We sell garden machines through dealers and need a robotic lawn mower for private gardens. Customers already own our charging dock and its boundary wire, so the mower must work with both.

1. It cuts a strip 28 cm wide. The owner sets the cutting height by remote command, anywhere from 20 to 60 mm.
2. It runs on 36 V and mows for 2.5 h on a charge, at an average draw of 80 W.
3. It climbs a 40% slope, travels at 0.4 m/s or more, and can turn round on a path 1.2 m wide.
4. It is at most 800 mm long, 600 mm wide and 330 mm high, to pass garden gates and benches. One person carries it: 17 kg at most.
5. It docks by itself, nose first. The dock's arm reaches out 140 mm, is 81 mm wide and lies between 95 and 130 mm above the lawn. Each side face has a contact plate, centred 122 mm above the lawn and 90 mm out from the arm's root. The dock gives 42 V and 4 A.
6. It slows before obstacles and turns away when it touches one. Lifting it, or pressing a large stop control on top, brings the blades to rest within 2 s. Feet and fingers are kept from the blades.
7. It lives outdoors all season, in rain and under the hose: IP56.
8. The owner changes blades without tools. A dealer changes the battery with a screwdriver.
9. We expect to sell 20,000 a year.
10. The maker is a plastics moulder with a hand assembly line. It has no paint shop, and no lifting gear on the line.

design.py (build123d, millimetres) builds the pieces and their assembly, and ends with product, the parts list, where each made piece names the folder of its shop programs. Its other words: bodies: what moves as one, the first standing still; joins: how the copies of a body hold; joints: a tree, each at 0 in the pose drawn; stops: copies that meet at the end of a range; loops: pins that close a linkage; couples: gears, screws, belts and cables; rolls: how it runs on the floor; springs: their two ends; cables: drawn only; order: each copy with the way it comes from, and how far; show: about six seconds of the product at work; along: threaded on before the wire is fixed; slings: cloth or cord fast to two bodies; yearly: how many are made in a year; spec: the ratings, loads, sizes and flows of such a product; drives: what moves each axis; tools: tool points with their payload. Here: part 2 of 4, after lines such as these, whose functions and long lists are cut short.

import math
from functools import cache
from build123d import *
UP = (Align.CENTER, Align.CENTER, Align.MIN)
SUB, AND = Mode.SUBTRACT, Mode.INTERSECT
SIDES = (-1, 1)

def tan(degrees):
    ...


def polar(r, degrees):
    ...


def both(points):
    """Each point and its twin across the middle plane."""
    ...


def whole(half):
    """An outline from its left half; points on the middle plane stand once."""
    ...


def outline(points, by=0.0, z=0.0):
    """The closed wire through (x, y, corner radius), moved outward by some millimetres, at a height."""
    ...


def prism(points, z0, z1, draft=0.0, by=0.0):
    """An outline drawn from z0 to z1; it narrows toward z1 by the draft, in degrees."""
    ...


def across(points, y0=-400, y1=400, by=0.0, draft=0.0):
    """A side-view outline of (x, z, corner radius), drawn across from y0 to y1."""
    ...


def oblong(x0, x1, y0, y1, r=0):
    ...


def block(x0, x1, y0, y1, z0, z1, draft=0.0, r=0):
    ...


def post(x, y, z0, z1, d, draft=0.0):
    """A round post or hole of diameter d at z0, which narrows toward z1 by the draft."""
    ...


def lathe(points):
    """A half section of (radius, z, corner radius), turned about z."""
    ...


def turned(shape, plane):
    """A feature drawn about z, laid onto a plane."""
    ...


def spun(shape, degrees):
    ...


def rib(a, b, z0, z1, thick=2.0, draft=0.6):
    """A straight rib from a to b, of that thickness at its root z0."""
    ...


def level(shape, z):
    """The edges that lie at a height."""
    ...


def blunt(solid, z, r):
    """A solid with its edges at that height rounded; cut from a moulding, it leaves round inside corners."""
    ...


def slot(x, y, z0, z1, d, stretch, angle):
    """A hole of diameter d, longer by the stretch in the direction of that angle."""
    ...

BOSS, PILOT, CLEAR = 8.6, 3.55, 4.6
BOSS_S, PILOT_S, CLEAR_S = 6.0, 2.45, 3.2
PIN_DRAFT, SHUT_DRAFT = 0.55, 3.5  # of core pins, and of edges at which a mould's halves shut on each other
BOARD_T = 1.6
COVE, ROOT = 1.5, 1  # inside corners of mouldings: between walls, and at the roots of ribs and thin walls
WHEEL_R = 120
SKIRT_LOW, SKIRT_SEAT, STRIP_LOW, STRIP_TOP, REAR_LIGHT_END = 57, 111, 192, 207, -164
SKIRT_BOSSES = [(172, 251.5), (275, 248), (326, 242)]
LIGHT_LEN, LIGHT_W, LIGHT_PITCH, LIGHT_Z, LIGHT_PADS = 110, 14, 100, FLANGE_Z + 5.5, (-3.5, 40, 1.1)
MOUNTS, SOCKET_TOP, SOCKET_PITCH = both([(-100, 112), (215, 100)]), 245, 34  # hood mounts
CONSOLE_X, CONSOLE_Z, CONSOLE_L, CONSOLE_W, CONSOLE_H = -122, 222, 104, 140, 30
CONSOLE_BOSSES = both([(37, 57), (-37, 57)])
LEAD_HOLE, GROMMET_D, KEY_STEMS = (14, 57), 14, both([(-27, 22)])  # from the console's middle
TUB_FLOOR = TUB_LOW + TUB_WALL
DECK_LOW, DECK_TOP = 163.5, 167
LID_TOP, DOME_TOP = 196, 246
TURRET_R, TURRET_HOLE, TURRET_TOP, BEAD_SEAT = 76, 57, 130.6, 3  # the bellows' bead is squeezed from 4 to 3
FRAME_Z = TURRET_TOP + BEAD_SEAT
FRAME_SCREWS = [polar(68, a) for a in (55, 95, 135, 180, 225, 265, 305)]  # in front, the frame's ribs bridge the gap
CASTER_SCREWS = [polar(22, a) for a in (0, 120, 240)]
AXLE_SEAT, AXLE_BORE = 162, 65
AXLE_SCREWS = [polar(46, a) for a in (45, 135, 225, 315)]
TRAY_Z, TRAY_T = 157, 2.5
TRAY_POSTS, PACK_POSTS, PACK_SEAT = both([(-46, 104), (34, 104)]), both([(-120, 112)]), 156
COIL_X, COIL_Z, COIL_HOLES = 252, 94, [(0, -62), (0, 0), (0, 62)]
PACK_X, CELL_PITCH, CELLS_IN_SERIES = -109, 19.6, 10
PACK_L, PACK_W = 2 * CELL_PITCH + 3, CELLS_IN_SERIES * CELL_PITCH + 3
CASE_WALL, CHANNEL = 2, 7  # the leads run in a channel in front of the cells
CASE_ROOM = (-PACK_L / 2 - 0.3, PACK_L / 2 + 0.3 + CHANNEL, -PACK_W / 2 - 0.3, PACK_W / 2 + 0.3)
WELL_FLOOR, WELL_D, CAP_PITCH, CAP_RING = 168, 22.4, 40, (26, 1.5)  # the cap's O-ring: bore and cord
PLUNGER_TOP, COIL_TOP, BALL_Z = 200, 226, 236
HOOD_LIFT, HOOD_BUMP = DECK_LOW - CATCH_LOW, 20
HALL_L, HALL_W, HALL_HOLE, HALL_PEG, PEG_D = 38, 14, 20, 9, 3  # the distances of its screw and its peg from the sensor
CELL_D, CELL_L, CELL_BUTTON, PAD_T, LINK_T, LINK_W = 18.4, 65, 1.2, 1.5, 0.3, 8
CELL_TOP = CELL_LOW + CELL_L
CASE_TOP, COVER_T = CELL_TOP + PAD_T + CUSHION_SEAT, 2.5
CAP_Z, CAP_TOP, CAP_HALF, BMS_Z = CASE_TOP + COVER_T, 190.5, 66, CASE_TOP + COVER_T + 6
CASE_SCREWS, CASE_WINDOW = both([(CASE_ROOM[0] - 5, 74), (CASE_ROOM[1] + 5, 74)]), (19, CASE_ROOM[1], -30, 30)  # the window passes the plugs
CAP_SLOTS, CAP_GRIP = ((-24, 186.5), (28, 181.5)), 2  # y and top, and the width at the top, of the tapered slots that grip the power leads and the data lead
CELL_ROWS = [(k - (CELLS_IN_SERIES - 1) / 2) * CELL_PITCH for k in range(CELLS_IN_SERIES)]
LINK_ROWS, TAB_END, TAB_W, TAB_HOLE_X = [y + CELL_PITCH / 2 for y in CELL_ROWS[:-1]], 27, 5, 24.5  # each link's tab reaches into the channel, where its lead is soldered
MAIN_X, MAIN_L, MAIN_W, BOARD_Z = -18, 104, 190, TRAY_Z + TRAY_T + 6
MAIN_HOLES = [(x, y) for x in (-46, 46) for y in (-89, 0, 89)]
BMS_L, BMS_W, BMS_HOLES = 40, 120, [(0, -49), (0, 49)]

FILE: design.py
def make_cell_holder():
    """Cells stand on z = 0; the pads under it leave channels for the links. In every other row a floor bears the cells' shoulders, and keeps the link off their cans."""
    with BuildPart() as p:
        add(block(-PACK_L / 2, PACK_L / 2, -PACK_W / 2, PACK_W / 2, 0, 9, 0.6, r=CELL_PITCH / 2 + 1.5))
        add([post(s * CELL_PITCH / 2, y, -1 if k % 2 else CELL_BUTTON, 10, CELL_D + 0.1, -0.55) for s in SIDES for k, y in enumerate(CELL_ROWS)], mode=SUB)
        add([post(s * CELL_PITCH / 2, y, -1, 2, 7.5) for s in SIDES for y in CELL_ROWS[::2]], mode=SUB)
        add([block(x0, x1, y - 5, y + 5, 0, -PAD_T, r=1) for y in LINK_ROWS for x0, x1 in ((15, PACK_L / 2), (-15, -PACK_L / 2))])
        add([post(0, y, -2, 10, 6, -0.55) for y in LINK_ROWS] + [post(s * 18.4, y, -2, 10, 3, -0.55) for y in LINK_ROWS for s in SIDES] + [post(0, s * (PACK_W / 2 - 1), -2, 10, 6.5, -0.55) for s in SIDES], mode=SUB)
    return p.part


LINK_HALF, TAP_D = (CELL_PITCH + LINK_W) / 2, 1.2
LINK_PLAN = [(-LINK_HALF, -LINK_HALF, 2), (LINK_HALF, -LINK_HALF, 2), (LINK_HALF, (CELL_PITCH - TAB_W) / 2, 0.5), (TAB_END, (CELL_PITCH - TAB_W) / 2, 1.5),
             (TAB_END, (CELL_PITCH + TAB_W) / 2, 1.5), (LINK_HALF, (CELL_PITCH + TAB_W) / 2, 0.5), (LINK_HALF, LINK_HALF, 0.8), (-LINK_HALF, LINK_HALF, 2)]


def make_cell_link():
    with BuildPart() as p:
        with BuildSketch():
            add(Face(outline(LINK_PLAN)))
            RectangleRounded(CELL_PITCH - LINK_W, CELL_PITCH - LINK_W, 1, mode=SUB)
            with Locations((TAB_HOLE_X, CELL_PITCH / 2)):
                Circle(TAP_D / 2, mode=SUB)
        extrude(amount=LINK_T)
    return p.part


END_LINK, END_LINK_D = (-14, TAB_END), 2  # from and to along x, and the hole for the lead


def make_end_link():
    with BuildPart() as p:
        with BuildSketch():
            with Locations((sum(END_LINK) / 2, 0)):
                RectangleRounded(END_LINK[1] - END_LINK[0], LINK_W, 2)
            with Locations((TAB_HOLE_X, 0)):
                Circle(END_LINK_D / 2, mode=SUB)
        extrude(amount=LINK_T)
    return p.part


CUSHION, CUSHION_R = (PACK_L + 0.4, PACK_W + 0.4, 4), 8


def make_battery_cushion():
    with BuildPart() as p:
        with BuildSketch():
            RectangleRounded(*CUSHION[:2], CUSHION_R)
        extrude(amount=CUSHION[2])
    return p.part


def make_battery_case():
    plan, floor = oblong(*CASE_ROOM, 4), TUB_FLOOR + CASE_WALL
    with BuildPart() as p:
        add(prism(plan, TUB_FLOOR, CASE_TOP, -0.6, CASE_WALL))
        fillet(p.faces().sort_by(Axis.Z)[0].edges(), ROOT + CASE_WALL)
        # bosses for the cap, and an ear at each end for the tub's posts
        add([post(*q, CASE_TOP, CASE_TOP - 12, BOSS_S + 0.2, 0.6) for q in CASE_SCREWS])
        add([block(x - PACK_X - 6, x - PACK_X + 6, math.copysign(PACK_W / 2 - 6, y), y + math.copysign(6, y), CASE_TOP, PACK_SEAT, r=5.9) for x, y in PACK_POSTS])
        add(blunt(prism(plan, floor, CASE_TOP + 1, -0.6), floor, ROOT), mode=SUB)
        add([rib((PACK_L / 2 + 0.3, y), (CASE_ROOM[1] + 1.2, y), floor - 1, CELL_TOP - 6, 2.2, 0.55) for y in (LINK_ROWS[0], LINK_ROWS[-1])])  # they keep the holders out of the channel
        add(block(PACK_L / 2 + 0.3, PACK_L / 2 + 1.8, LINK_ROWS[0], LINK_ROWS[-1], floor - 1, floor + 1.5, 0.55))  # and this kerb the cushion, well under the links' tabs
        add([post(*q, CASE_TOP + 1, CASE_TOP - 10, PILOT_S, PIN_DRAFT) for q in CASE_SCREWS] + [post(x - PACK_X, y, PACK_SEAT - 1, CASE_TOP + 1, CLEAR) for x, y in PACK_POSTS], mode=SUB)
    return p.part


CAP_FLANGE = (CASE_SCREWS[0][0] - 3.5, CASE_SCREWS[2][0] + 3.5, CASE_SCREWS[0][1] - 5, CASE_SCREWS[1][1] + 5)


def make_battery_cover():
    """It shuts the case, presses the cushions and carries the protection board."""
    with BuildPart() as p:
        add([prism(oblong(*CASE_ROOM, 4), CASE_TOP, CAP_Z, by=CASE_WALL + 0.8), block(*CAP_FLANGE, CASE_TOP, CAP_Z, r=3.5)])
        add([post(*q, CAP_Z - 1, BMS_Z, BOSS_S + 0.2, 0.6) for q in BMS_HOLES])
        add([post(*q, CASE_TOP - 1, BMS_Z + 1, PILOT_S) for q in BMS_HOLES] + [post(*q, CASE_TOP - 1, CAP_Z + 1, CLEAR_S) for q in CASE_SCREWS] + [block(*CASE_WINDOW, CASE_TOP - 1, CAP_Z + 1, r=3)], mode=SUB)
    return p.part


def make_battery_cap():
    plan = oblong(CASE_ROOM[0] - 0.8, CASE_ROOM[1] + 0.8, CASE_WALL - CAP_HALF, CAP_HALF - CASE_WALL, 4)
    with BuildPart() as p:
        add(prism(plan, CAP_Z, CAP_TOP, 1, CASE_WALL))
        fillet(p.faces().sort_by(Axis.Z)[-1].edges(), ROOT + CASE_WALL)
        add(block(*CAP_FLANGE, CAP_Z, CAP_Z + CASE_WALL, r=3.5))
        fillet(p.faces().filter_by(Plane.XY).sort_by(SortBy.AREA).filter_by(lambda f: f.inner_wires())[0].inner_wires()[0].edges(), ROOT)
        add([blunt(prism(plan, CAP_Z - 1, CAP_TOP - CASE_WALL, 1), CAP_TOP - CASE_WALL, ROOT), *[post(*q, CAP_Z - 1, CAP_Z + 3, CLEAR_S) for q in CASE_SCREWS]], mode=SUB)
        add([block(CASE_ROOM[1] - 1, CASE_ROOM[1] + 10, y - CAP_GRIP / 2, y + CAP_GRIP / 2, top, CAP_Z - 1, -SHUT_DRAFT) for y, top in CAP_SLOTS], mode=SUB)
    return p.part


def make_board_tray():
    """It carries the main board over the wheel motors; the motors' leads rise behind its corners."""
    plan = whole([(41, 111, 7), (-53, 111, 7), (-53, 94, 3), (-68, 94, 4)])
    screws = [(MAIN_X + x, y) for x, y in MAIN_HOLES]
    with BuildPart() as p:
        add(prism(plan, TRAY_Z, TRAY_Z + TRAY_T, 1))
        add([post(*q, TRAY_Z + 1, BOARD_Z, BOSS_S + 0.2, 0.6) for q in screws])
        add([rib((x, -106), (x, 106), TRAY_Z + 1, TRAY_Z - 13, 1.8) for x in (-36, -6, 22)] + [rib((-66, y), (39, y), TRAY_Z + 1, TRAY_Z - 7, 1.8) for y in (-80, 8, 80)])
        add([post(*q, TRAY_Z - 1, BOARD_Z + 1, PILOT_S) for q in screws] + [post(*q, TRAY_Z - 1, BOARD_Z, CLEAR) for q in TRAY_POSTS], mode=SUB)
    return p.part


def bare_board(length, width, holes):
    with BuildPart() as p:
        with BuildSketch():
            RectangleRounded(length, width, 2)
            with Locations(*holes):
                Circle(CLEAR_S / 2, mode=SUB)
        extrude(amount=BOARD_T)
    return p.part


def make_main_board():
    return bare_board(MAIN_L, MAIN_W, MAIN_HOLES)


def make_protection_board():
    return bare_board(BMS_L, BMS_W, BMS_HOLES)


COIL_L, COIL_W, COIL_PLUG = 28, 140, (-8, -24, 90)


def make_wire_sensor_board():
    return bare_board(COIL_L, COIL_W, COIL_HOLES)


HALL_AT, HALL_PLUG = 15, (-14, 0, 90)  # places on the board: the sensor's x, and the plug's x, y and turn


def make_hall_board():
    return bare_board(HALL_L, HALL_W, [(HALL_AT - HALL_HOLE, 0), (HALL_AT - HALL_PEG, 0)])


def make_bump_board():
    return make_hall_board()


def make_light_board():
    return bare_board(LIGHT_W, LIGHT_LEN, [(0, s * LIGHT_PITCH / 2) for s in SIDES])


# ---------------------------------------------------------------- hood mounts: plunger, lift spring, bending spring and ball
STEM_D, BALL_D, STUD_R, STUD_FLANGE, COLLAR_D, COLLAR_TOP = 12, 12, 7.5, 1.6, 20, 203.5
BALL_FLAT = 4.8  # from the ball's middle; the gate's vestige stands on this flat, clear of the socket
SPIGOT_R, SPIGOT_L, SPIGOT_RIDGE = 5, 6, 0.5  # the spigots have a moulded round thread; the spring is wound to its root, and its end turns are screwed in behind the ridge
LIFT_SPRING = dict(wire=1.2, outer=20, active_coils=4, free_length=34, fitted_length=LID_TOP - WELL_FLOOR - 3)
BEND_WIRE = 2.5
BEND_SPRING = dict(wire=BEND_WIRE, outer=2 * (SPIGOT_R - SPIGOT_RIDGE + BEND_WIRE), active_coils=5, free_length=COIL_TOP - PLUNGER_TOP, fitted_length=COIL_TOP - PLUNGER_TOP)


def coil(spring):
    with BuildPart() as p:
        Cylinder(spring["outer"] / 2, spring["fitted_length"], align=UP)
        Cylinder(spring["outer"] / 2 - spring["wire"], spring["fitted_length"], align=UP, mode=SUB)
    return p.part


def make_key_spring():
    return coil(KEY_SPRING)


def make_lift_spring():
    return coil(LIFT_SPRING)


def make_bend_spring():
    return coil(BEND_SPRING)


def make_plunger():
    z, r = WELL_FLOOR, STEM_D / 2
    with BuildPart() as p:
        add(lathe([(4.08, z), (WELL_D / 2 - 0.25, z), (WELL_D / 2 - 0.25, z + 3), (r + 0.1, z + 3), (r - 0.2, PLUNGER_TOP), (SPIGOT_R, PLUNGER_TOP), (SPIGOT_R, PLUNGER_TOP + SPIGOT_L - 0.5), (SPIGOT_R - 0.5, PLUNGER_TOP + SPIGOT_L), (0, PLUNGER_TOP + SPIGOT_L),
                   (0, PLUNGER_TOP + 3.5), (2, PLUNGER_TOP + 3.5), (2.3, PLUNGER_TOP - 2.5), (3.1, PLUNGER_TOP - 2.5), (3.45, z + 3), (4.08, z + 3)]))
    return p.part


def make_mount_cap():
    """Its flange shuts the well on an O-ring, and its collar takes the boot. The sleeve ends 1.5 over the plunger's lift."""
    z, r = LID_TOP, STEM_D / 2 + 0.25
    with BuildPart() as p:
        add([prism(oblong(-CAP_PITCH / 2 - 5, CAP_PITCH / 2 + 5, -5, 5, 4.9), z, z + 3), post(0, 0, z, z + 3, 33), post(0, 0, z, WELL_FLOOR + 3 + HOOD_LIFT + 1.5, 17, 0.6), post(0, 0, z + 2, COLLAR_TOP, COLLAR_D, 0.6)])
        add([post(0, 0, WELL_FLOOR + 10, z + 4, 2 * r + 0.1, 0.55), post(0, 0, z + 3, COLLAR_TOP + 1, COLLAR_D - 3.6, -0.6), *[post(s * CAP_PITCH / 2, 0, z - 1, z + 4, CLEAR_S) for s in SIDES]], mode=SUB)
    return p.part


def bellows_wall(inner, outer, z0, z1, folds, wall):
    """The two sides of a folded wall, each from z0 up to z1."""
    line = [(outer if k % 2 else inner, z0 + (z1 - z0) * k / (2 * folds)) for k in range(2 * folds + 1)]
    thick = wall * math.hypot(outer - inner, line[1][1] - z0) / (line[1][1] - z0)
    return line, [(r + thick, z) for r, z in line]


BOOT_LOW, BOOT_R, BOOT_NECK = LID_TOP + 3, COLLAR_D / 2 - 0.5, STUD_R - 0.45  # its cuffs are stretched over the cap's collar and the stud's flange


def boot_wall():
    """The two sides of its wall, from cuff to cuff."""
    inside, outside = bellows_wall(BOOT_R, BOOT_R + 3.2, COLLAR_TOP, COIL_TOP - 4, 3, 0.9)
    top = [(BOOT_NECK, COIL_TOP - 1), (BOOT_NECK, COIL_TOP + STUD_FLANGE - 0.1)]
    return [(BOOT_R, BOOT_LOW), *inside, *top], [(outside[0][0], BOOT_LOW), *outside, *[(r + 1.3, z) for r, z in top]]


def make_mount_boot():
    inside, outside = boot_wall()
    with BuildPart() as p:
        add(lathe(inside + outside[::-1]))
    return p.part


def make_ball_stud():
    z, neck = COIL_TOP, 3.75
    with BuildPart() as p:
        add(lathe([(0, z - SPIGOT_L), (SPIGOT_R - 0.5, z - SPIGOT_L + 0.1), (SPIGOT_R, z - SPIGOT_L + 0.5), (SPIGOT_R, z), (STUD_R, z), (STUD_R, z + STUD_FLANGE), (neck, z + 2, 0.8), (neck, BALL_Z), (0, BALL_Z)]))
        add(Solid.make_sphere(BALL_D / 2).translate((0, 0, BALL_Z)))
        add([post(0, 0, z - 7, BALL_Z + 2, 3.8, 0.6), post(0, 0, BALL_Z + BALL_FLAT, BALL_Z + BALL_D, BALL_D)], mode=SUB)
    return p.part


def make_hood_socket():
    with BuildPart() as p:
        add([prism(oblong(-SOCKET_PITCH / 2 - 6, SOCKET_PITCH / 2 + 6, -9.5, 9.5, 9), SOCKET_TOP - 3, SOCKET_TOP), post(0, 0, SOCKET_TOP - 2, BALL_Z - 4.8, 18.5, 1)])
        add([Solid.make_sphere(BALL_D / 2).translate((0, 0, BALL_Z)), lathe([(0, BALL_Z - 5), (6.5, BALL_Z - 5), (5.3, BALL_Z - 3.3), (5.3, BALL_Z), (0, BALL_Z)]),
             *[post(s * SOCKET_PITCH / 2, 0, SOCKET_TOP - 4, SOCKET_TOP + 1, CLEAR) for s in SIDES]], mode=SUB)
    return p.part


# ================================================================ drive wheels, drawn about z, which runs outward from the middle plane
WHEEL_IN, WHEEL_MID, WHEEL_OUT, WEB_IN, WEB_OUT = 211, 230, 249, 235, 238
RIM_R, TREAD_R, LUGS = 109, 112.5, 20
RING_IN, RING_OUT, RING_LOW = 93.6, 99, 246.5
PETALS, PETAL = 5, [(19, 8, 3), (62, 22, 22), (86.5, 11.5, 4)]  # an opening's left half: radius, half width, corner
HOOKS, HOOK_W = [36 + 72 * k for k in range(PETALS)], 8
COVER_PEG_R, PETAL_COVE = 78, 1.2  # the circle of the cover's pegs, and the corner behind each opening's wall
HUB_AF, HUB_IN, AXLE_D, AXLE_AF = 24, 210, 12, 10
BEARING_Z, CLIP_Z, SEAL_Z, HOUSING_END = (158, 188), 196, 200, 208
GEAR_FACE, GEARMOTOR_SCREWS = 146, [polar(26, a) for a in (0, 90, 180, 270)]
TANG_W, SLOT_DEEP, AXLE_START, AXLE_END = 5.6, 7, 148, 249
BEARING_SEAT, SEAL_SEAT = 27.92, 29.8  # press fits for the 6001 bearings, whose seats are bored after moulding, and for the lip seals
MOTOR_PILOT, PILOT_SEAT, PILOT_L = 30, 30.05, 2.5  # the gearmotor's spigot and its seat, bored in line with the bearings


def hexagon(af):
    return [polar(af / 2 / math.cos(math.pi / 6), 60 * k) for k in range(6)]


def wheel_rim():
    """The rim's outside, on which the tread is moulded."""
    return [(RIM_R + 0.6, WHEEL_IN), (RIM_R, WHEEL_OUT - 3.5), (RIM_R - 1.5, WHEEL_OUT - 2), (RING_OUT + 0.4, WHEEL_OUT - 2)]


def on_web(feature):
    """A hub or spoke, with its root rounded as far as the wheel's web reaches."""
    with BuildPart() as p:
        add([post(0, 0, WEB_IN, WEB_OUT, 2 * WHEEL_R), feature])
        fillet(level(p.part, WEB_IN).filter_by(GeomType.CIRCLE, reverse=True), COVE)
        add(post(0, 0, WEB_IN + 1, WHEEL_IN, 2 * (RING_OUT + 2.8)), mode=AND)
        add(feature)
    return p.part


def make_wheel():
    spoke = on_web(rib((14, 0), (RIM_R - 1.5, 0), WEB_IN + 1, WHEEL_IN + 6, 2.4))
    with BuildPart() as p:
        add(lathe([*wheel_rim(), (RING_OUT + 0.2, WEB_OUT, COVE), (0, WEB_OUT), (0, WEB_IN), (RING_OUT + 3, WEB_IN), (RING_OUT + 3.2, WHEEL_OUT - 5, COVE), (RIM_R - 3.2, WHEEL_OUT - 5, COVE), (RIM_R - 2.6, WHEEL_IN)]))
        add(on_web(prism(hexagon(HUB_AF + 7), WEB_IN + 1, WHEEL_IN + 1, 0.6)))
        add([spun(spoke, a) for a in range(18, 360, 36)])
        add([rib(polar(101.5, a), polar(RIM_R - 1.5, a), WHEEL_OUT - 4, WEB_IN, 2.6) for a in range(18, 360, 36)])
        add([prism(hexagon(HUB_AF + 0.1), WEB_IN, WHEEL_IN, -0.55), post(0, 0, WEB_IN - 1, WEB_OUT + 1, 8.6)], mode=SUB)
        # windows for the ring's hooks, and radial slots for the cover's pegs, which centre it however the two mouldings shrink
        window = block(96, RING_OUT + 1, -4.5, 4.5, WEB_IN - 1, WEB_OUT + 2, -0.55) & post(0, 0, WEB_IN - 1, WEB_OUT + 2, 2 * (RING_OUT + 0.1), -0.55)
        add([spun(window, a) for a in HOOKS] + [slot(*polar(COVER_PEG_R, a), WEB_IN - 1, WEB_OUT + 1, 4.4, 0.8, a) for a in HOOKS], mode=SUB)
    return p.part


def make_tread():
    lug = [(TREAD_R - 4, -4.2), (WHEEL_R, -0.9), (WHEEL_R, 0.9), (TREAD_R - 4, 4.2)]
    with BuildPart() as p:
        add(lathe([(100.5, WHEEL_OUT - 2), (100.6, WHEEL_OUT), (RIM_R, WHEEL_OUT), (RIM_R + 0.5, WHEEL_OUT - 2.5), (TREAD_R - 0.3, WHEEL_OUT - 3), (TREAD_R, WHEEL_MID), (TREAD_R - 0.3, WHEEL_IN), (100.5, WHEEL_IN)]))
        # two staggered rows of lugs
        add([spun(prism(lug, WHEEL_MID, end, 0.6), 360 / LUGS * (k + shift)) for k in range(LUGS) for end, shift in ((WHEEL_OUT, 0), (WHEEL_IN, 0.5))])
        add(lathe([*wheel_rim()[:3], (0, WHEEL_OUT - 2), (0, WHEEL_IN - 1), (RIM_R + 0.6, WHEEL_IN - 1)]), mode=SUB)
    return p.part


def cover_face(inset=0.0):
    return [(0, 253 - inset), (25, 253 - inset), (26, 252.2 - inset), (66, 251.6 - inset), (RING_IN - 0.4 - 0.3 * inset, 248 - inset)]


def petal(angle, by=0.0, low=WEB_OUT - 1):
    """An opening of the cover, which narrows toward the wheel."""
    return spun(prism(whole(PETAL), 254, low, 12, 0.4 + by), angle)


def make_wheel_cover():
    with BuildPart() as room:
        add(lathe([*cover_face(2.2), (93.6, 244.3), (93.9, WEB_OUT - 1), (0, WEB_OUT - 1)]))
        add([petal(360 / PETALS * k, 2.1, WEB_OUT - 2) for k in range(PETALS)], mode=SUB)
        fillet(room.edges(Select.NEW).filter_by(lambda e: min((e @ 0).Z, (e @ 1).Z) > WEB_OUT + 5), PETAL_COVE)
    with BuildPart() as p:
        add(lathe([*cover_face(), (RING_IN - 0.3, RING_LOW), (96, RING_LOW), (96.2, WEB_OUT), (0, WEB_OUT)]))
        add([room.part, *[petal(360 / PETALS * k) for k in range(PETALS)]], mode=SUB)
        add([post(*polar(COVER_PEG_R, a), WEB_IN - 0.5, 249, 3.8, -0.55) for a in HOOKS])
    return p.part


def make_wheel_ring():
    """It snaps through the wheel and holds the cover down."""
    hook = lathe([(97.2, RING_LOW + 0.5), (97.5, WEB_IN - 3.5), (98.7, WEB_IN - 3.5), (RING_OUT + 0.7, WEB_IN - 0.7), (RING_OUT + 0.7, WEB_IN - 0.05), (RING_OUT - 0.02, WEB_IN - 0.05), (RING_OUT - 0.15, RING_LOW), (RING_OUT - 0.4, RING_LOW + 0.5)])
    with BuildPart() as p:
        add(lathe([(RING_IN, RING_LOW), (RING_IN + 0.1, 248.2), (RING_OUT - 0.25, WHEEL_OUT + 0.3, 1), (RING_OUT - 0.15, RING_LOW)]))
        add([hook & spun(block(90, 110, -HOOK_W / 2, HOOK_W / 2, RING_LOW + 1, 230, SHUT_DRAFT), a) for a in HOOKS])
    return p.part


def axle_flats(z0, z1, by=0.0):
    return post(0, 0, z0, z1, AXLE_D + by) & block(-10, 10, -(AXLE_AF + by) / 2, (AXLE_AF + by) / 2, z0, z1)


def make_wheel_hub():
    with BuildPart() as p:
        add(prism([(*q, 1) for q in hexagon(HUB_AF)], HUB_IN, WEB_IN))
        add(axle_flats(HUB_IN - 1, WEB_IN + 1, 0.1), mode=SUB)
    return p.part


CLIP_GROOVE = (11.5, 1.1)  # DIN 471, 12 mm
FLATS_END, RELIEF_D = WEB_IN - 1, 6.4


def make_axle():
    r, groove = AXLE_D / 2, CLIP_GROOVE[0] / 2
    with BuildPart() as p:
        add(lathe([(0, AXLE_START), (7.5, AXLE_START), (8, AXLE_START + 0.5), (8, BEARING_Z[0]), (r, BEARING_Z[0]), (r, CLIP_Z), (groove, CLIP_Z), (groove, CLIP_Z + CLIP_GROOVE[1]), (r, CLIP_Z + CLIP_GROOVE[1]),
                   (r, FLATS_END - 0.8), (r - 0.8, FLATS_END), (RELIEF_D / 2, FLATS_END), (RELIEF_D / 2, FLATS_END + 2.5), (4, FLATS_END + 2.5), (4, AXLE_END - 0.8), (3.2, AXLE_END), (0, AXLE_END)]))
        add([block(-10, 10, s * AXLE_AF / 2, s * 10, HUB_IN, WEB_IN) for s in SIDES] + [block(-10, 10, -TANG_W / 2, TANG_W / 2, AXLE_START - 1, AXLE_START + SLOT_DEEP)], mode=SUB)
    return p.part


def make_axle_housing():
    z, inner, outer = AXLE_SEAT, *BEARING_Z
    seat, seal, pilot = BEARING_SEAT / 2, SEAL_SEAT / 2, PILOT_SEAT / 2
    with BuildPart() as p:
        # flange with pilot, O-ring groove and outer sleeve, then the bearing tube
        add(lathe([(15, z), (29.2, z, ROOT), (29.4, z - 6), (31.6, z - 6), (32.1, z - 5), (32.2, z), (32.6, z), (32.6, z + 1.9), (35.9, z + 1.9), (35.9, z), (38.4, z), (38.3, z + 4), (34.6, z + 4, COVE), (33.9, 204), (31.6, 204), (31.1, z + 4), (15, z + 4)]))
        add([spun(block(36.2, 52.5, -6, 6, z, z + 4, 0.6, r=5.5), a) for a in (45, 135, 225, 315)])
        add([post(0, 0, z + 2, HOUSING_END, 35.4, 0.6), post(0, 0, z + 2, GEAR_FACE + 0.3, 35.2, 0.6), *[rib(polar(16, a), polar(32.5, a), z + 3, 200, 2.4) for a in range(45, 360, 90)]])
        # the corners of the four pockets between tube, sleeve and ribs are rounded, and so is the tube's root on the motor's side
        between = lambda edges, inside, outside: edges.filter_by(lambda e: inside < math.hypot((e @ 0.5).X, (e @ 0.5).Y) < outside)
        fillet(between(p.edges().filter_by(lambda e: z + 3.9 < (e @ 0.5).Z < 199), 17, 31.5).filter_by(lambda e: not e.is_closed), COVE)
        fillet(between(level(p.part, z), 17, 18), COVE)
        add([post(*q, z + 1, GEAR_FACE, BOSS - 0.2, 0.55) for q in GEARMOTOR_SCREWS])
        add(lathe([(0, GEAR_FACE), (pilot + 0.5, GEAR_FACE), (pilot, GEAR_FACE + 0.8), (pilot, GEAR_FACE + 4), (14.65, GEAR_FACE + 4), (14.55, inner - 2), (seat, inner - 0.5), (seat, inner + 8), (12.7, inner + 8), (13.15, outer), (seat, outer), (seat, outer + 8.5), (14.3, outer + 9.5), (14.4, SEAL_Z),
                   (seal, SEAL_Z), (seal, SEAL_Z + 7), (15.5, HOUSING_END + 0.1), (0, HOUSING_END + 0.1)]), mode=SUB)
        add([post(*q, z - 1, z + 5, CLEAR) for q in AXLE_SCREWS] + [post(*q, GEAR_FACE - 1, z + 0.5, PILOT, PIN_DRAFT) for q in GEARMOTOR_SCREWS], mode=SUB)
    return p.part


def make_wheel_gearmotor():
    """Hall board under its cap, brushless motor, planetary gear and flange, in line."""
    with BuildPart() as p:
        add(lathe([(0, 30), (18, 30, 2), (18, 42), (21, 42, 1), (21, 96), (19.5, 96), (19.5, 99), (21, 99), (21, GEAR_FACE - 3), (31, GEAR_FACE - 3), (31, GEAR_FACE),
                   (MOTOR_PILOT / 2, GEAR_FACE), (MOTOR_PILOT / 2, GEAR_FACE + PILOT_L), (9, GEAR_FACE + PILOT_L), (9, GEAR_FACE), (6.05, GEAR_FACE), (6.05, GEAR_FACE - 20), (0, GEAR_FACE - 20)]))
        add(spun(block(14, 22, -6, 6, 31, 41), 135))
        add([post(*q, GEAR_FACE - 4, GEAR_FACE + 1, CLEAR) for q in GEARMOTOR_SCREWS], mode=SUB)
    return p.part


def make_wheel_motor_shaft():
    with BuildPart() as p:
        add(post(0, 0, GEAR_FACE - 20, AXLE_START + 6.5, 12))
        add([block(-7, 7, s * (TANG_W / 2 - 0.075), s * 7, AXLE_START - 0.5, AXLE_START + 8) for s in SIDES], mode=SUB)
    return p.part


# ================================================================ casters: the wheel is drawn about z, the stem about its swivel
CASTER_R, CASTER_HALF, TRAIL, CASTER_HUB = 48, 25, 30, 11
STEM, STEM_BEND, STEM_SIDE, STEM_ARM, STEM_TOP, STEM_END = 10, 15, 42, 105, 185, 21
SWIVEL_LOW, SWIVEL_TOP, BUSH_FLANGE, BUSH_D, WASHER_T, PIN_D = 136.5, 174, 2, 14, 2, 3
PIN_HOLE, PIN_OUT = PIN_D - 0.03, BUSH_FLANGE + WASHER_T + PIN_D / 2  # a press fit; from a hub's face to the cross pin, which shuts washer and bush in
END_PLAY = (0.3, 0, 0.15, 0.15)  # over and under the swivel, and at each side of the wheel
SHELL_SCREWS = [polar(23, a) for a in (90, 210, 330)]
STEM_PATH = [(0, 0, STEM_TOP), (0, 0, STEM_ARM), (-TRAIL, -STEM_SIDE, STEM_ARM), (-TRAIL, -STEM_SIDE, CASTER_R), (-TRAIL, STEM_END, CASTER_R)]
STEM_PINS = [((0, 0, SWIVEL_TOP + PIN_OUT + END_PLAY[0]), (0, 1, 0)), ((0, 0, SWIVEL_LOW - PIN_OUT), (0, 1, 0)), *[((-TRAIL, s * (CASTER_HUB + PIN_OUT + END_PLAY[2]), CASTER_R), (1, 0, 0)) for s in SIDES]]


def tread_ribs(side):
    line = [(CASTER_R - 1.5, 0), (CASTER_R, 0), (CASTER_R - 1.6, side * 14), (CASTER_R - 3.5, side * 15)]
    return [spun(across(line, -2, 2) & block(40, 52, -1.2, 1.2, 0, side * 16, 1), a) for a in range(0, 360, 20)]


def make_caster_hub_shell():
    h, r = CASTER_HALF, CASTER_R - 0.6
    with BuildPart() as p:
        add(lathe([(r, 0), (r - 2.6, -h + 1.5, 11), (27, -h, 1), (24, -h + 4), (19, -h + 5), (15, -CASTER_HUB), (BUSH_D / 2, -CASTER_HUB), (BUSH_D / 2 - 0.105, 0), (BUSH_D / 2, CASTER_HUB), (9.8, CASTER_HUB), (10.1, -CASTER_HUB + 3),
                   (16.8, -CASTER_HUB + 3), (21, -h + 7.6), (25.6, -h + 6.7), (28.5, -h + 3), (r - 5.4, -h + 4.3, 8), (r - 3, 0), (r - 2.9, 2.5), (r - 1.75, 2.5), (r - 1.7, 0)]))
        add(tread_ribs(-1) + [post(*q, 6, -h + 5.2, BOSS_S, -0.6) for q in SHELL_SCREWS])
        add([post(*q, 7, -h + 8, PILOT_S + 0.05, PIN_DRAFT) for q in SHELL_SCREWS], mode=SUB)
    return p.part


def make_caster_dome_shell():
    h, r = CASTER_HALF, CASTER_R - 0.6
    with BuildPart() as room:
        add(lathe([(0, -1), (r - 1.5, -1), (r - 1.55, 2.7), (r - 3.2, 2.7), (r - 5.4, h - 5, 8), (14, h - 0.8, 60), (0, h - 0.8)]))
        add([post(*q, 6, h + 3, 10.6, -1) for q in SHELL_SCREWS], mode=SUB)
    with BuildPart() as p:
        add(lathe([(0, 0), (r, 0), (r - 2.6, h - 2.4, 11), (14, h + 2, 60), (0, h + 2)]))
        add(tread_ribs(1))
        add([room.part, *[post(*q, 8.5, h + 4, 6.6, -1) for q in SHELL_SCREWS], *[post(*q, 5, 9, CLEAR_S) for q in SHELL_SCREWS]], mode=SUB)
    return p.part


def make_caster_stem():
    with BuildPart() as p:
        with BuildLine() as path:
            FilletPolyline(*STEM_PATH, radius=STEM_BEND)
        with BuildSketch(Plane.XY.offset(STEM_TOP)):
            Circle(STEM / 2)
        sweep(path=path.line)
        chamfer([e for f in p.faces().filter_by(GeomType.PLANE) for e in f.edges()], 0.5)
        add([turned(post(0, 0, -8, 8, PIN_HOLE), Plane(at, z_dir=way)) for at, way in STEM_PINS], mode=SUB)
    return p.part


def make_caster_bush():
    with BuildPart() as p:
        add(lathe([(5.18, -BUSH_FLANGE), (9.8, -BUSH_FLANGE), (9.8, 0), (BUSH_D / 2 + 0.035, 0), (BUSH_D / 2 - 0.035, 7.2), (BUSH_D / 2 - 0.5, 8), (5.08, 8)]))
    return p.part


def make_caster_housing():
    plate = DECK_LOW - 3.5
    with BuildPart() as p:
        add([prism([(*polar(34, a), 6) for a in (0, 120, 240)], DECK_LOW, plate, 1), post(0, 0, DECK_LOW, SWIVEL_LOW, 21.6, 0.8), post(0, 0, DECK_LOW, SWIVEL_TOP, 21.6, 0.8)])
        add([spun(across([(9, plate + 1), (16.5, plate + 1), (11, SWIVEL_LOW + 3), (9, SWIVEL_LOW + 3)], -2, 2) & block(5, 20, -1.3, 1.3, plate + 1, SWIVEL_LOW, 0.6), a) for a in (60, 180, 300)])
        add([lathe([(0, SWIVEL_LOW - 1), (BUSH_D / 2 + 0.01, SWIVEL_LOW - 1), (BUSH_D / 2 - 0.25, DECK_LOW - 1), (BUSH_D / 2 - 0.11, DECK_LOW - 1), (BUSH_D / 2 + 0.01, SWIVEL_TOP + 1), (0, SWIVEL_TOP + 1)]),
             *[post(*q, plate - 1, DECK_LOW + 1, CLEAR) for q in CASTER_SCREWS]], mode=SUB)
    return p.part

GUARD_STRIP_TOP = SKIRT_SEAT - 3.4


def make_left_side_guard():
    """The strip inside the skirt that keeps fingers from the blades."""
    (x0, y0), (x1, y1) = SKIRT_BOSSES[:2]
    top = GUARD_STRIP_TOP
    with BuildPart() as p:
        add([rib((x0 - 8, 238), (x1 + 14, 236), top, 53, 3.2), block(x0 - 8, x0 + 8, 238, y0 + 4.5, top, top - 2.6, r=1), block(x1 - 8, x1 + 8, 236.5, y1 + 5, top, top - 2.6, r=1)])
        add([post(*q, top - 1, SKIRT_SEAT - 3, 8) for q in SKIRT_BOSSES[:2]])
        for x, wall, end in ((x0, 237.8, y0 + 4), (x1, 236.2, y1 + 4.5)):  # gussets beside each screw
            slope = turned(prism([(wall, top - 1), (end, top - 1), (end - 0.3, top - 5), (wall, top - 22)], x - 9, x + 9), Plane.YZ)
            add([slope & rib((x + s * 6.3, wall - 1), (x + s * 6.3, end + 1), top, top - 24, 2.4) for s in SIDES])
        add(post(x0 + 17, 236, top, 49, 15, 0.8))
        add([post(x0 + 17, 236, top + 1, 51.5, 10, 0.8), post(x0, y0, top - 4, top + 1, CLEAR), post(x1, y1, top - 4, top + 1, CLEAR)], mode=SUB)
    return p.part


def make_right_side_guard():
    with BuildPart() as p:
        add(mirror(make_left_side_guard(), Plane.XZ, mode=Mode.PRIVATE))
    return p.part


# ================================================================ cutting unit, drawn about the disc's axis at a cutting height of 40
CUT_R, CUT_Z, CUT_TRAVEL = 140, 40, 20
DISC_R, DISC_LOW, DISC_SEAT, BLADE_PIVOT, BLADES = 121, 35.5, 58, 111, (0, 120, 240)
BLADE_L, BLADE_W, BLADE_T, BLADE_HOLES, BLADE_HOLE, BLADE_BEVEL, BLADE_LAND = 38, 18, 0.61, 9.7, 6.4, 20, 0.05
BLADE_Z, RETAINER_LOW, DRIVE_AF, HUB_FLANGE = CUT_Z - 0.3, 41.2, 19, 63.5
HUB_TOP, HUB_D, HUB_PIN_Z, STUB_END, SPINDLE_END = 83.5, 20, 71, 42, 66
CUP_FLOOR, CUP_R, GUARD_TOP, MOTOR_FACE = 84, 42, 72, 87.5
MOTOR_SCREWS, GUARD_SCREWS = [polar(25, a) for a in (0, 90, 180, 270)], [polar(34, a) for a in (45, 135, 225, 315)]
GUARD_R, GUARD_LOW, GUARD_ROOF, FINGERS = 152, 36, 54.5, range(-51, 52, 17)
ARM_Z, ARM_TOP, SLEEVE_TOP, GUIDE_X, GUIDE_Y, ROD_D = 159, 162.5, 204, 90, 32, 8
FRAME_TOP, ROD_LOW, ROD_TOP, NUT_Z, NUT_SCREWS = FRAME_Z + 3.4, 113, 233, 169, both([(0, 9.5)])
BRIDGE_Z, BRIDGE_TOP = SLEEVE_TOP + CUT_TRAVEL, SLEEVE_TOP + CUT_TRAVEL + 3
MODULE, PINION_TEETH, GEAR_TEETH, GEAR_Z, GEAR_W, LEAD = 1, 17, 40, 231, 6, 1.25
HEIGHT_MOTOR_X, HEIGHT_SCREWS, GEAR_MAGNET_R = GUIDE_X + MODULE * (PINION_TEETH + GEAR_TEETH) / 2, both([(0, 8.5)]), 12.5
SLEEVE_BORE, JOURNAL_SEAT = 15.1, 12.92  # a bonded seat for the plain linear bearings, a press fit for the 686
ROD_SEAT = ROD_D + 0.03  # bored in the frame, since it keeps the disc level
ROD_FLOOR, ROD_THREAD, FRAME_HALF, WALL_Y, GEAR_FLANGE = 3, 8, 52, 48.1, 1.5
JOURNAL_D, THREAD_LOW, THREAD_TOP = 6, FRAME_TOP - 1, BRIDGE_Z - 5


PIN_HEAD, PIN_HEAD_T, PIN_SHANK, PIN_L = 9.8, 2.2, 6, 9.4
PIN_LOW = BLADE_Z - PIN_HEAD_T


def make_cutting_disc():
    """Each pin's knurled head is pressed into a blind pocket from above, so that the underside is smooth."""
    with BuildPart() as p:
        add(lathe([(0, DISC_SEAT), (40, DISC_SEAT, 5), (66, DISC_LOW, 4), (DISC_R, DISC_LOW, 1), (DISC_R, DISC_LOW + 3), (67.2, DISC_LOW + 3, 3), (41.2, DISC_SEAT + 3, 7), (0, DISC_SEAT + 3)]))
        add([post(*polar(BLADE_PIVOT, a), DISC_LOW + 2, BLADE_Z - 0.1, 16) for a in BLADES])
        add([prism(hexagon(DRIVE_AF + 0.2), DISC_SEAT - 1, DISC_SEAT + 4), *[post(*polar(BLADE_PIVOT, a), PIN_LOW, CUT_Z, PIN_HEAD - 0.08) for a in BLADES]], mode=SUB)
    return p.part


def make_blade_retainer():
    z, tip = DISC_SEAT + 3, PIN_LOW + PIN_L + 0.3
    with BuildPart() as p:
        add(lathe([(0, z), (42, z, 6), (65.5, RETAINER_LOW, 5), (DISC_R - 1, RETAINER_LOW), (DISC_R - 1, RETAINER_LOW + 2.5, 1), (66.5, RETAINER_LOW + 2.5, 3), (43, HUB_FLANGE, 8), (0, HUB_FLANGE)]))
        add([post(*polar(BLADE_PIVOT, a), RETAINER_LOW + 1, tip + 2, PIN_SHANK + 5.5, 2) for a in BLADES])
        add([prism(hexagon(DRIVE_AF + 0.2), z - 1, z + 4), *[post(*polar(BLADE_PIVOT, a), CUT_Z, tip, PIN_SHANK + 0.4, 0.55) for a in BLADES]], mode=SUB)
    return p.part


def make_blade():
    """Both long edges are ground; two holes give four cutting corners."""
    land = BLADE_LAND
    back = (BLADE_T - land) / tan(BLADE_BEVEL)
    with BuildPart() as p:
        with BuildSketch(Plane.YZ):
            Polygon((-BLADE_W / 2, 0), (BLADE_W / 2, 0), (BLADE_W / 2, land), (BLADE_W / 2 - back, BLADE_T), (-BLADE_W / 2 + back, BLADE_T), (-BLADE_W / 2, land), align=None)
        extrude(amount=BLADE_L / 2, both=True)
        with Locations(*[(s * BLADE_HOLES, 0) for s in SIDES]):
            Cylinder(BLADE_HOLE / 2, 3, mode=SUB)
    return p.part


BLADE_PIN = [(0, 0), (PIN_HEAD / 2 - 0.4, 0), (PIN_HEAD / 2, 0.4), (PIN_HEAD / 2, PIN_HEAD_T), (PIN_SHANK / 2, PIN_HEAD_T), (PIN_SHANK / 2, PIN_L - 0.5), (PIN_SHANK / 2 - 0.4, PIN_L), (0, PIN_L)]


def make_blade_pin():
    with BuildPart() as p:
        add(lathe(BLADE_PIN))
    return p.part


def make_hand_nut():
    top, low = DISC_SEAT, DISC_SEAT - 17
    lobes = [(*polar(30 if k % 2 else 18, 30 * k), 5.5) for k in range(12)]
    with BuildPart() as p:
        add(prism(lobes, top, low, 1.5))
        add(prism([(x, y, 4) for x, y, _ in lobes], low - 1, top - 3, 1, -2.8), mode=SUB)
        add(prism(hexagon(22), top - 2, low + 1, 0.6))
        fillet(level(p.part, top - 3), ROOT)
        add([prism(hexagon(15.95), top - 3, top - 10.5), prism(hexagon(16.2), top - 10.5, low - 1, -1), post(0, 0, top - 4, top + 1, 10.6)], mode=SUB)
    return p.part


STUB_RELIEF, HUB_RIM = 8.0, 27


def make_disc_hub():
    r, hex_low = HUB_D / 2, DISC_SEAT + 0.5
    with BuildPart() as p:
        add(lathe([(0, STUB_END), (4, STUB_END), (5, STUB_END + 1), (5, hex_low - 3), (STUB_RELIEF / 2, hex_low - 3), (STUB_RELIEF / 2, hex_low), (0, hex_low)]))
        add(prism(hexagon(DRIVE_AF), hex_low, HUB_FLANGE))
        add(lathe([(0, HUB_FLANGE), (HUB_RIM / 2, HUB_FLANGE), (HUB_RIM / 2, HUB_FLANGE + 3), (r, HUB_FLANGE + 3), (r, HUB_TOP - 1), (r - 0.5, HUB_TOP), (0, HUB_TOP)]))
        add([post(0, 0, SPINDLE_END - 1, HUB_TOP + 1, 10), turned(post(0, 0, -15, 15, PIN_HOLE), Plane((0, 0, HUB_PIN_Z), z_dir=(0, 1, 0)))], mode=SUB)
    return p.part


def guard_opening(by=0.0):
    return prism([(0, 0), polar(300, -58), (300, 0), polar(300, 58)], GUARD_ROOF - 3 + by, 20, -2, by)


def make_guard_bowl():
    roof_low, reach = GUARD_ROOF - 3, GUARD_R + 12
    with BuildPart() as p:
        add(lathe([(20, GUARD_TOP), (50, GUARD_TOP, 3), (72, GUARD_ROOF, 6), (GUARD_R - 3, GUARD_ROOF, 7), (GUARD_R + 2, GUARD_LOW), (GUARD_R - 1, GUARD_LOW), (GUARD_R - 5.3, roof_low, 4), (71, roof_low, 9), (49, GUARD_TOP - 3, 1), (20, GUARD_TOP - 3)]))
        add(guard_opening(), mode=SUB)
        # the front is open under a brim, with stout hollow fingers
        add((post(0, 0, roof_low, GUARD_ROOF, 2 * reach) - post(0, 0, 50, 56, 2 * GUARD_R - 30)) & prism([(0, 0), polar(300, -57.5), (300, 0), polar(300, 57.5)], 50, 56))
        add([spun(Solid.make_loft([outline(oblong(GUARD_R - 9, reach - 1, -5.5, 5.5, 3), z=roof_low + 1), outline(oblong(GUARD_R - 8, GUARD_R + 1, -3.2, 3.2, 2.5), z=GUARD_LOW - 2)], True), a) for a in FINGERS])
        add([spun(Solid.make_loft([outline(oblong(GUARD_R - 6.6, reach - 2.8, -3.3, 3.3, 1), z=GUARD_ROOF + 1), outline(oblong(GUARD_R - 5.6, GUARD_R - 0.6, -1.2, 1.2, 0.6), z=GUARD_LOW + 1)], True), a) for a in FINGERS], mode=SUB)
        add([post(*q, GUARD_TOP - 4, GUARD_TOP + 1, CLEAR) for q in GUARD_SCREWS], mode=SUB)
    return p.part


def make_motor_cup():
    rods = both([(GUIDE_X, GUIDE_Y)])
    nut_screws = [(GUIDE_X + x, y) for x, y in NUT_SCREWS]
    with BuildPart() as p:
        add([post(0, 0, GUARD_TOP + 1.6, ARM_Z, 2 * CUP_R, -0.8), post(0, 0, ARM_Z, 186, 2 * CUP_R + 3.6, 0.6)])
        # the arm, with sleeves for the linear bearings and a seat for the lead nut
        add(prism(whole([(GUIDE_X + 13, GUIDE_Y + 12, 11), (0, GUIDE_Y + 12, 0)]), ARM_Z, ARM_TOP, 1))
        add([post(*q, ARM_Z + 1, SLEEVE_TOP, 22, 0.6) for q in rods] + [post(*q, ARM_Z + 1, NUT_Z, BOSS_S + 0.2, 0.6) for q in nut_screws])
        # coves where the arm leaves the cup
        add([lathe([(CUP_R, z - s), (CUP_R + 5, z - s), (CUP_R + 5, z), (r, z, COVE), (r - 0.2, z + 3 * s), (CUP_R, z + 3 * s)]) & block(0, 60, -GUIDE_Y - 4, GUIDE_Y + 4, ARM_Z - 4, ARM_TOP + 4)
             for z, s, r in ((ARM_Z, -1, CUP_R + 1.2), (ARM_TOP, 1, CUP_R + 1.8))])
        add([across([(26, ARM_Z), (26, 184), (GUIDE_X - 9, 198), (GUIDE_X - 9, ARM_Z)], s * (GUIDE_Y - 3), s * (GUIDE_Y + 3)) & rib((20, s * GUIDE_Y), (GUIDE_X, s * GUIDE_Y), ARM_Z + 1, 200, 2.8) for s in SIDES])
        add([blunt(post(0, 0, MOTOR_FACE, 187, 2 * CUP_R - 6.4, -0.8), MOTOR_FACE, COVE), blunt(post(0, 0, GUARD_TOP, CUP_FLOOR, 2 * CUP_R - 5, 0.6), CUP_FLOOR, COVE)], mode=SUB)
        # under the floor: the lip seal's seat and the guard's bosses
        add(post(0, 0, CUP_FLOOR + 1, CUP_FLOOR - 8, 36, 0.6))
        fillet(level(p.part, CUP_FLOOR).sort_by(SortBy.LENGTH)[0], COVE)
        add([post(*q, CUP_FLOOR + 1, GUARD_TOP, BOSS, 0.6) for q in GUARD_SCREWS])
        add([post(0, 0, CUP_FLOOR - 9, CUP_FLOOR, SEAL_SEAT), post(0, 0, CUP_FLOOR - 1, MOTOR_FACE + 1, 24), *[post(*q, CUP_FLOOR - 1, MOTOR_FACE + 1, 4.5) for q in MOTOR_SCREWS], *[post(*q, GUARD_TOP - 1, CUP_FLOOR + 1.8, PILOT, PIN_DRAFT) for q in GUARD_SCREWS]], mode=SUB)
        add([post(*q, ARM_Z - 1, SLEEVE_TOP + 1, SLEEVE_BORE) for q in rods] + [post(GUIDE_X, 0, ARM_Z - 1, NUT_Z + 1, 12.3, -0.6)] + [post(*q, NUT_Z + 1, ARM_Z - 1, PILOT_S, 0.6) for q in nut_screws], mode=SUB)
    return p.part


CUFF_LOW, CUFF_TOP, CUFF_T, BAND_W, BAND_T, BEAD_R = GUARD_TOP + 2, CUP_FLOOR + 2, 2, 7, 0.6, 60


def carrier_wall():
    return bellows_wall(46, 54, CUFF_TOP + 2, TURRET_TOP - 2.6, 4, 1.2)


def make_bellows():
    """A band clamps its cuff round the motor cup, and the height frame squeezes the bead of its flange."""
    (inside, outside), r, middle = carrier_wall(), CUP_R - 0.2, TURRET_TOP + BEAD_SEAT / 2
    upper, lower = ([(BEAD_R - 2, middle + s * 1.2), (BEAD_R - 0.8, middle + s * 2), (BEAD_R + 0.8, middle + s * 2), (BEAD_R + 2, middle + s * 1.2), (BEAD_R + 3, middle + s * 1.2)] for s in (1, -1))
    with BuildPart() as p:
        add(lathe([(r, CUFF_LOW), (r, CUFF_TOP), *inside, (46, middle + 1.2), *upper, *lower[::-1], (outside[0][0], middle - 1.2), *outside[::-1], (r + CUFF_T, CUFF_TOP - 1), (r + CUFF_T, CUFF_LOW)]))
    return p.part


def rod_seat(x, y, floor, mouth, d, draft=0.0):
    """A rod's seat with its lead-in, and the hole for the screw that draws the rod onto the floor."""
    way = math.copysign(1, mouth - floor)
    r = d / 2 + abs(mouth - floor) * tan(draft)
    return lathe([(0, floor - 4 * way), (2.25, floor - 4 * way), (2.25, floor), (d / 2, floor), (r, mouth - 0.5 * way), (r + 0.5, mouth), (r + 0.5, mouth + way), (0, mouth + way)]).translate((x, y, 0))


def make_height_frame():
    rods, low = both([(GUIDE_X, GUIDE_Y)]), ROD_LOW - ROD_FLOOR
    slope = across([(-30, FRAME_Z), (-30, FRAME_TOP + 2), (40, 157), (GUIDE_X + 8, 157), (GUIDE_X + 10, FRAME_Z)])
    with BuildPart() as p:
        add([post(0, 0, FRAME_Z, FRAME_TOP, 150, 1), prism(whole([(GUIDE_X + 13, FRAME_HALF, 4), (30, FRAME_HALF, 0)]), FRAME_Z, FRAME_TOP, 1)])
        add([post(*q, FRAME_Z + 1, low, 14.5, 1) for q in rods] + [post(GUIDE_X, 0, FRAME_Z + 1, THREAD_LOW - 7.5, 19, 0.6)])
        # two walls carry the overhang, and four ribs lead the rods' moment into them; the cup's arm stops on two pads
        add([slope & rib((-32, s * WALL_Y), (GUIDE_X + 12, s * WALL_Y), FRAME_TOP - 1, 158, 2.8) for s in SIDES])
        add([rib((GUIDE_X + 6 * a, s * 6), (GUIDE_X + 6 * a, s * (WALL_Y + 1.4)), FRAME_Z + 1, low + 1, 2.6) for a in SIDES for s in SIDES])
        add([post(GUIDE_X - 14, s * 18, FRAME_TOP - 1, ARM_Z - CUT_TRAVEL, 7, 1) for s in SIDES])
        add([post(0, 0, FRAME_Z - 1, FRAME_TOP + 1, 92, -1), *[post(*q, FRAME_Z - 1, FRAME_TOP + 1, CLEAR) for q in FRAME_SCREWS], *[rod_seat(*q, ROD_LOW, FRAME_TOP, ROD_SEAT) for q in rods]], mode=SUB)
        add([post(GUIDE_X, 0, THREAD_LOW - 5, FRAME_TOP + 1, JOURNAL_SEAT), post(GUIDE_X, 0, THREAD_LOW - 9, THREAD_LOW, 10.5)], mode=SUB)
    return p.part


HEIGHT_HALL_X = GUIDE_X - GEAR_MAGNET_R


def make_height_bridge():
    rods = both([(GUIDE_X, GUIDE_Y)])
    hall = (HEIGHT_HALL_X - HALL_HOLE, 0)
    with BuildPart() as p:
        add(prism(whole([(HEIGHT_MOTOR_X + 13, 14, 6), (GUIDE_X + 8, GUIDE_Y + 9, 7), (GUIDE_X - 8, GUIDE_Y + 9, 7), (hall[0] - 6, 8, 4)]), BRIDGE_Z, BRIDGE_TOP))
        add([post(*q, BRIDGE_TOP - 1, ROD_TOP + ROD_FLOOR, 14, 0.6) for q in rods] + [post(GUIDE_X, 0, BRIDGE_Z + 1, THREAD_TOP, 19, 0.6), post(*hall, BRIDGE_Z + 1, BRIDGE_Z - 6, BOSS_S + 0.2, 0.6)])
        add(post(HEIGHT_HALL_X - HALL_PEG, 0, BRIDGE_TOP - 1, BRIDGE_TOP + BOARD_T + 0.4, PEG_D))  # it keeps the Hall board from turning
        add([*[rod_seat(*q, ROD_TOP, BRIDGE_Z, ROD_D + 0.2, 0.6) for q in rods], post(GUIDE_X, 0, THREAD_TOP - 1, BRIDGE_Z, JOURNAL_SEAT), post(GUIDE_X, 0, BRIDGE_Z - 1, BRIDGE_TOP + 1, 10.5), post(*hall, BRIDGE_Z - 7, BRIDGE_TOP + 1, PILOT_S),
             post(HEIGHT_MOTOR_X, 0, BRIDGE_Z - 1, BRIDGE_TOP + 1, 7.2), *[post(HEIGHT_MOTOR_X + x, y, BRIDGE_Z - 1, BRIDGE_TOP + 1, 3.4) for x, y in HEIGHT_SCREWS]], mode=SUB)
    return p.part


def make_guide_rod():
    with BuildPart() as p:
        Cylinder(ROD_D / 2, ROD_TOP - ROD_LOW, align=UP)
        chamfer(p.edges().filter_by(GeomType.CIRCLE), 0.5)
        add([post(0, 0, 0, ROD_THREAD, 4), post(0, 0, ROD_TOP - ROD_LOW, ROD_TOP - ROD_LOW - ROD_THREAD, 4)], mode=SUB)
    return p.part


GEAR_TOP = GEAR_Z + GEAR_W
SCREW_LOW, SCREW_TOP, SCREW_FLAT, GEAR_CLIP = THREAD_LOW - 5, GEAR_TOP + 2.6, 2.2, (4, 0.74)  # the groove is for a DIN 6799 ring of 4


def make_lead_screw():  # M8, which locks itself
    r = JOURNAL_D / 2
    with BuildPart() as p:
        add(lathe([(0, SCREW_LOW), (r - 0.4, SCREW_LOW), (r, SCREW_LOW + 0.4), (r, THREAD_LOW), (4, THREAD_LOW), (4, THREAD_TOP), (r, THREAD_TOP), (r, SCREW_TOP - 0.4), (r - 0.4, SCREW_TOP), (0, SCREW_TOP)]))
        add([block(SCREW_FLAT, 5, -5, 5, GEAR_Z, SCREW_TOP + 1), post(0, 0, GEAR_TOP, GEAR_TOP + GEAR_CLIP[1], 9) - post(0, 0, GEAR_Z, SCREW_TOP, GEAR_CLIP[0])], mode=SUB)
    return p.part


LEAD_NUT = dict(flange=26, thick=3, body=12, length=12)


def make_lead_nut():
    n = LEAD_NUT
    with BuildPart() as p:
        add(lathe([(4, n["thick"] - n["length"]), (n["body"] / 2 - 0.5, n["thick"] - n["length"]), (n["body"] / 2, n["thick"] - n["length"] + 0.5), (n["body"] / 2, 0), (n["flange"] / 2, 0), (n["flange"] / 2, n["thick"]), (4, n["thick"])]))
        with Locations(*NUT_SCREWS):
            Cylinder(CLEAR_S / 2, 10, mode=SUB)
    return p.part


def spur_gear(teeth, shaft, flat, wide):
    """Involute teeth of 20 degrees with 0.15 of backlash to the pair, on a bore with a flat."""
    pitch = MODULE * teeth / 2
    base, root, tip = pitch * math.cos(math.radians(20)), pitch - 1.25 * MODULE, pitch + MODULE
    involute = lambda r: math.tan(math.acos(min(base / r, 1))) - math.acos(min(base / r, 1))
    half = lambda r: math.degrees((math.pi * MODULE / 2 - 0.075) / (2 * pitch) + involute(pitch) - involute(r))
    with BuildPart() as p:
        with BuildSketch():
            with BuildLine():
                for k in range(teeth):
                    a = 360 * k / teeth
                    for s in SIDES:
                        start = max(base, root)
                        Spline(*[polar(r, a + s * half(r)) for r in (start, (start + pitch) / 2, pitch, (pitch + tip) / 2, tip)])
                        if start > root:
                            Line(polar(root, a + s * half(root)), polar(start, a + s * half(start)))
                    Line(polar(tip, a - half(tip)), polar(tip, a + half(tip)))
                    Line(polar(root, a + half(root)), polar(root, a + 360 / teeth - half(root)))
            make_face()
        extrude(amount=wide)
        add(post(0, 0, -1, GEAR_W + 1, shaft - 0.09) - block(flat - 0.04, 5, -5, 5, -2, GEAR_W + 2), mode=SUB)
    return p.part


def make_height_gear():
    with BuildPart() as p:
        add(spur_gear(GEAR_TEETH, JOURNAL_D, SCREW_FLAT, GEAR_W))
        add(ring(20, MODULE * (GEAR_TEETH + 3), GEAR_FLANGE).translate((0, 0, GEAR_W)))  # it keeps the pinion on its shaft
        add(lathe([(5.6, GEAR_W + 2), (5.7, 3), (16.4, 3), (16.5, GEAR_W + 2)]), mode=SUB)
        add(post(-GEAR_MAGNET_R, 0, 2, 4.5, 9))
        add(post(-GEAR_MAGNET_R, 0, -1, 3, 6.15), mode=SUB)
    return p.part


def make_height_pinion():
    with BuildPart() as p:
        add(spur_gear(PINION_TEETH, 4, 1.5, GEAR_W - 0.5))
        add(lathe([(3.6, GEAR_W + 1), (3.7, 3), (5.4, 3), (5.5, GEAR_W + 1)]), mode=SUB)
    return p.part


def make_blade_motor():
    with BuildPart() as p:
        add(lathe([(5.05, MOTOR_FACE - 2), (11.9, MOTOR_FACE - 2), (11.9, MOTOR_FACE), (36, MOTOR_FACE, 2), (36, MOTOR_FACE + 9), (35, MOTOR_FACE + 9), (35, MOTOR_FACE + 58), (36, MOTOR_FACE + 58), (36, MOTOR_FACE + 66, 2),
                   (24, MOTOR_FACE + 66), (24, MOTOR_FACE + 76, 2), (0, MOTOR_FACE + 76), (0, MOTOR_FACE + 64), (5.05, MOTOR_FACE + 64)]))
        add([post(*q, MOTOR_FACE - 1, MOTOR_FACE + 9, 4) for q in MOTOR_SCREWS], mode=SUB)
    return p.part


def make_blade_motor_shaft():
    with BuildPart() as p:
        add(post(0, 0, SPINDLE_END, MOTOR_FACE + 64, 10))
        add(turned(post(0, 0, -15, 15, PIN_D), Plane((0, 0, HUB_PIN_Z), z_dir=(0, 1, 0))), mode=SUB)
    return p.part


def make_height_motor():
    with BuildPart() as p:
        add(lathe([(2.05, 2.5), (3.5, 2.5), (3.5, 0), (12.5, 0), (12.5, -21), (12.2, -21), (12.2, -52, 1), (0, -52), (0, -8), (2.05, -8)]))
        add([post(*q, 1, -5, 3) for q in HEIGHT_SCREWS], mode=SUB)
    return p.part


def make_height_motor_shaft():
    with BuildPart() as p:
        add(post(0, 0, -8, GEAR_TOP - BRIDGE_Z, 4))
        add(block(1.5, 3, -3, 3, GEAR_Z - BRIDGE_Z, 20), mode=SUB)
    return p.part


# ================================================================ console, drawn from the middle of its floor
KEY_X, KEY_L, KEY_W, KEY_TRAVEL, KEY_TOP, KEY_WELL = KEY_STEMS[0][0], 30, 88, 3, 35, 12.5
KEY_MAGNETS, CHIMNEY_D, CHIMNEY_HOLE = both([(KEY_X, 36)]), 13.4, 15
KEYS, MATRIX, SPEAKER, RAIN = [(3, y) for y in (-30, -10, 10, 30)], (30, 0, 26, 44), (26, 39), (26, -39)
PANEL_L, PANEL_W, PANEL_Z, PANEL_HOLES = 92, 100, 5.5, both([(40, 27), (-5, 45)])
PANEL_PLUGS = dict(main=(11, 44, 0), loom=(32.5, 44, 0), speaker=(28, 33, 0), rain=(30, -43, 0))
CONSOLE_WALL, KEYPAD_LEGS, BUTTON = 2.5, (-20, 0, 20), (12, 14)
GASKET_T, RIM_Z, GASKET_PLAN = 3, 2, oblong(-CONSOLE_L / 2 - 0.5, CONSOLE_L / 2 + 0.5, -CONSOLE_W / 2 - 0.5, CONSOLE_W / 2 + 0.5, 14.5)  # the bosses stop the rim 2 over the floor
GASKET_HOLES = [*[(q, BOSS - 0.6) for q in CONSOLE_BOSSES], *[(q, 6) for q in KEY_STEMS], (LEAD_HOLE, GROMMET_D + 4)]
SPOUT_HALF, GROMMET_R = 4, 4.6  # the key well's spout, and the circle of the grommet's six small holes
KEY_SPRING = dict(wire=0.8, outer=11, active_coils=5, free_length=26, fitted_length=KEY_TOP - 2 - KEY_WELL)


def key_plan(by=0.0):
    return oblong(KEY_X - KEY_L / 2 - by, KEY_X + KEY_L / 2 + by, -KEY_W / 2 - by, KEY_W / 2 + by, 8 + by)
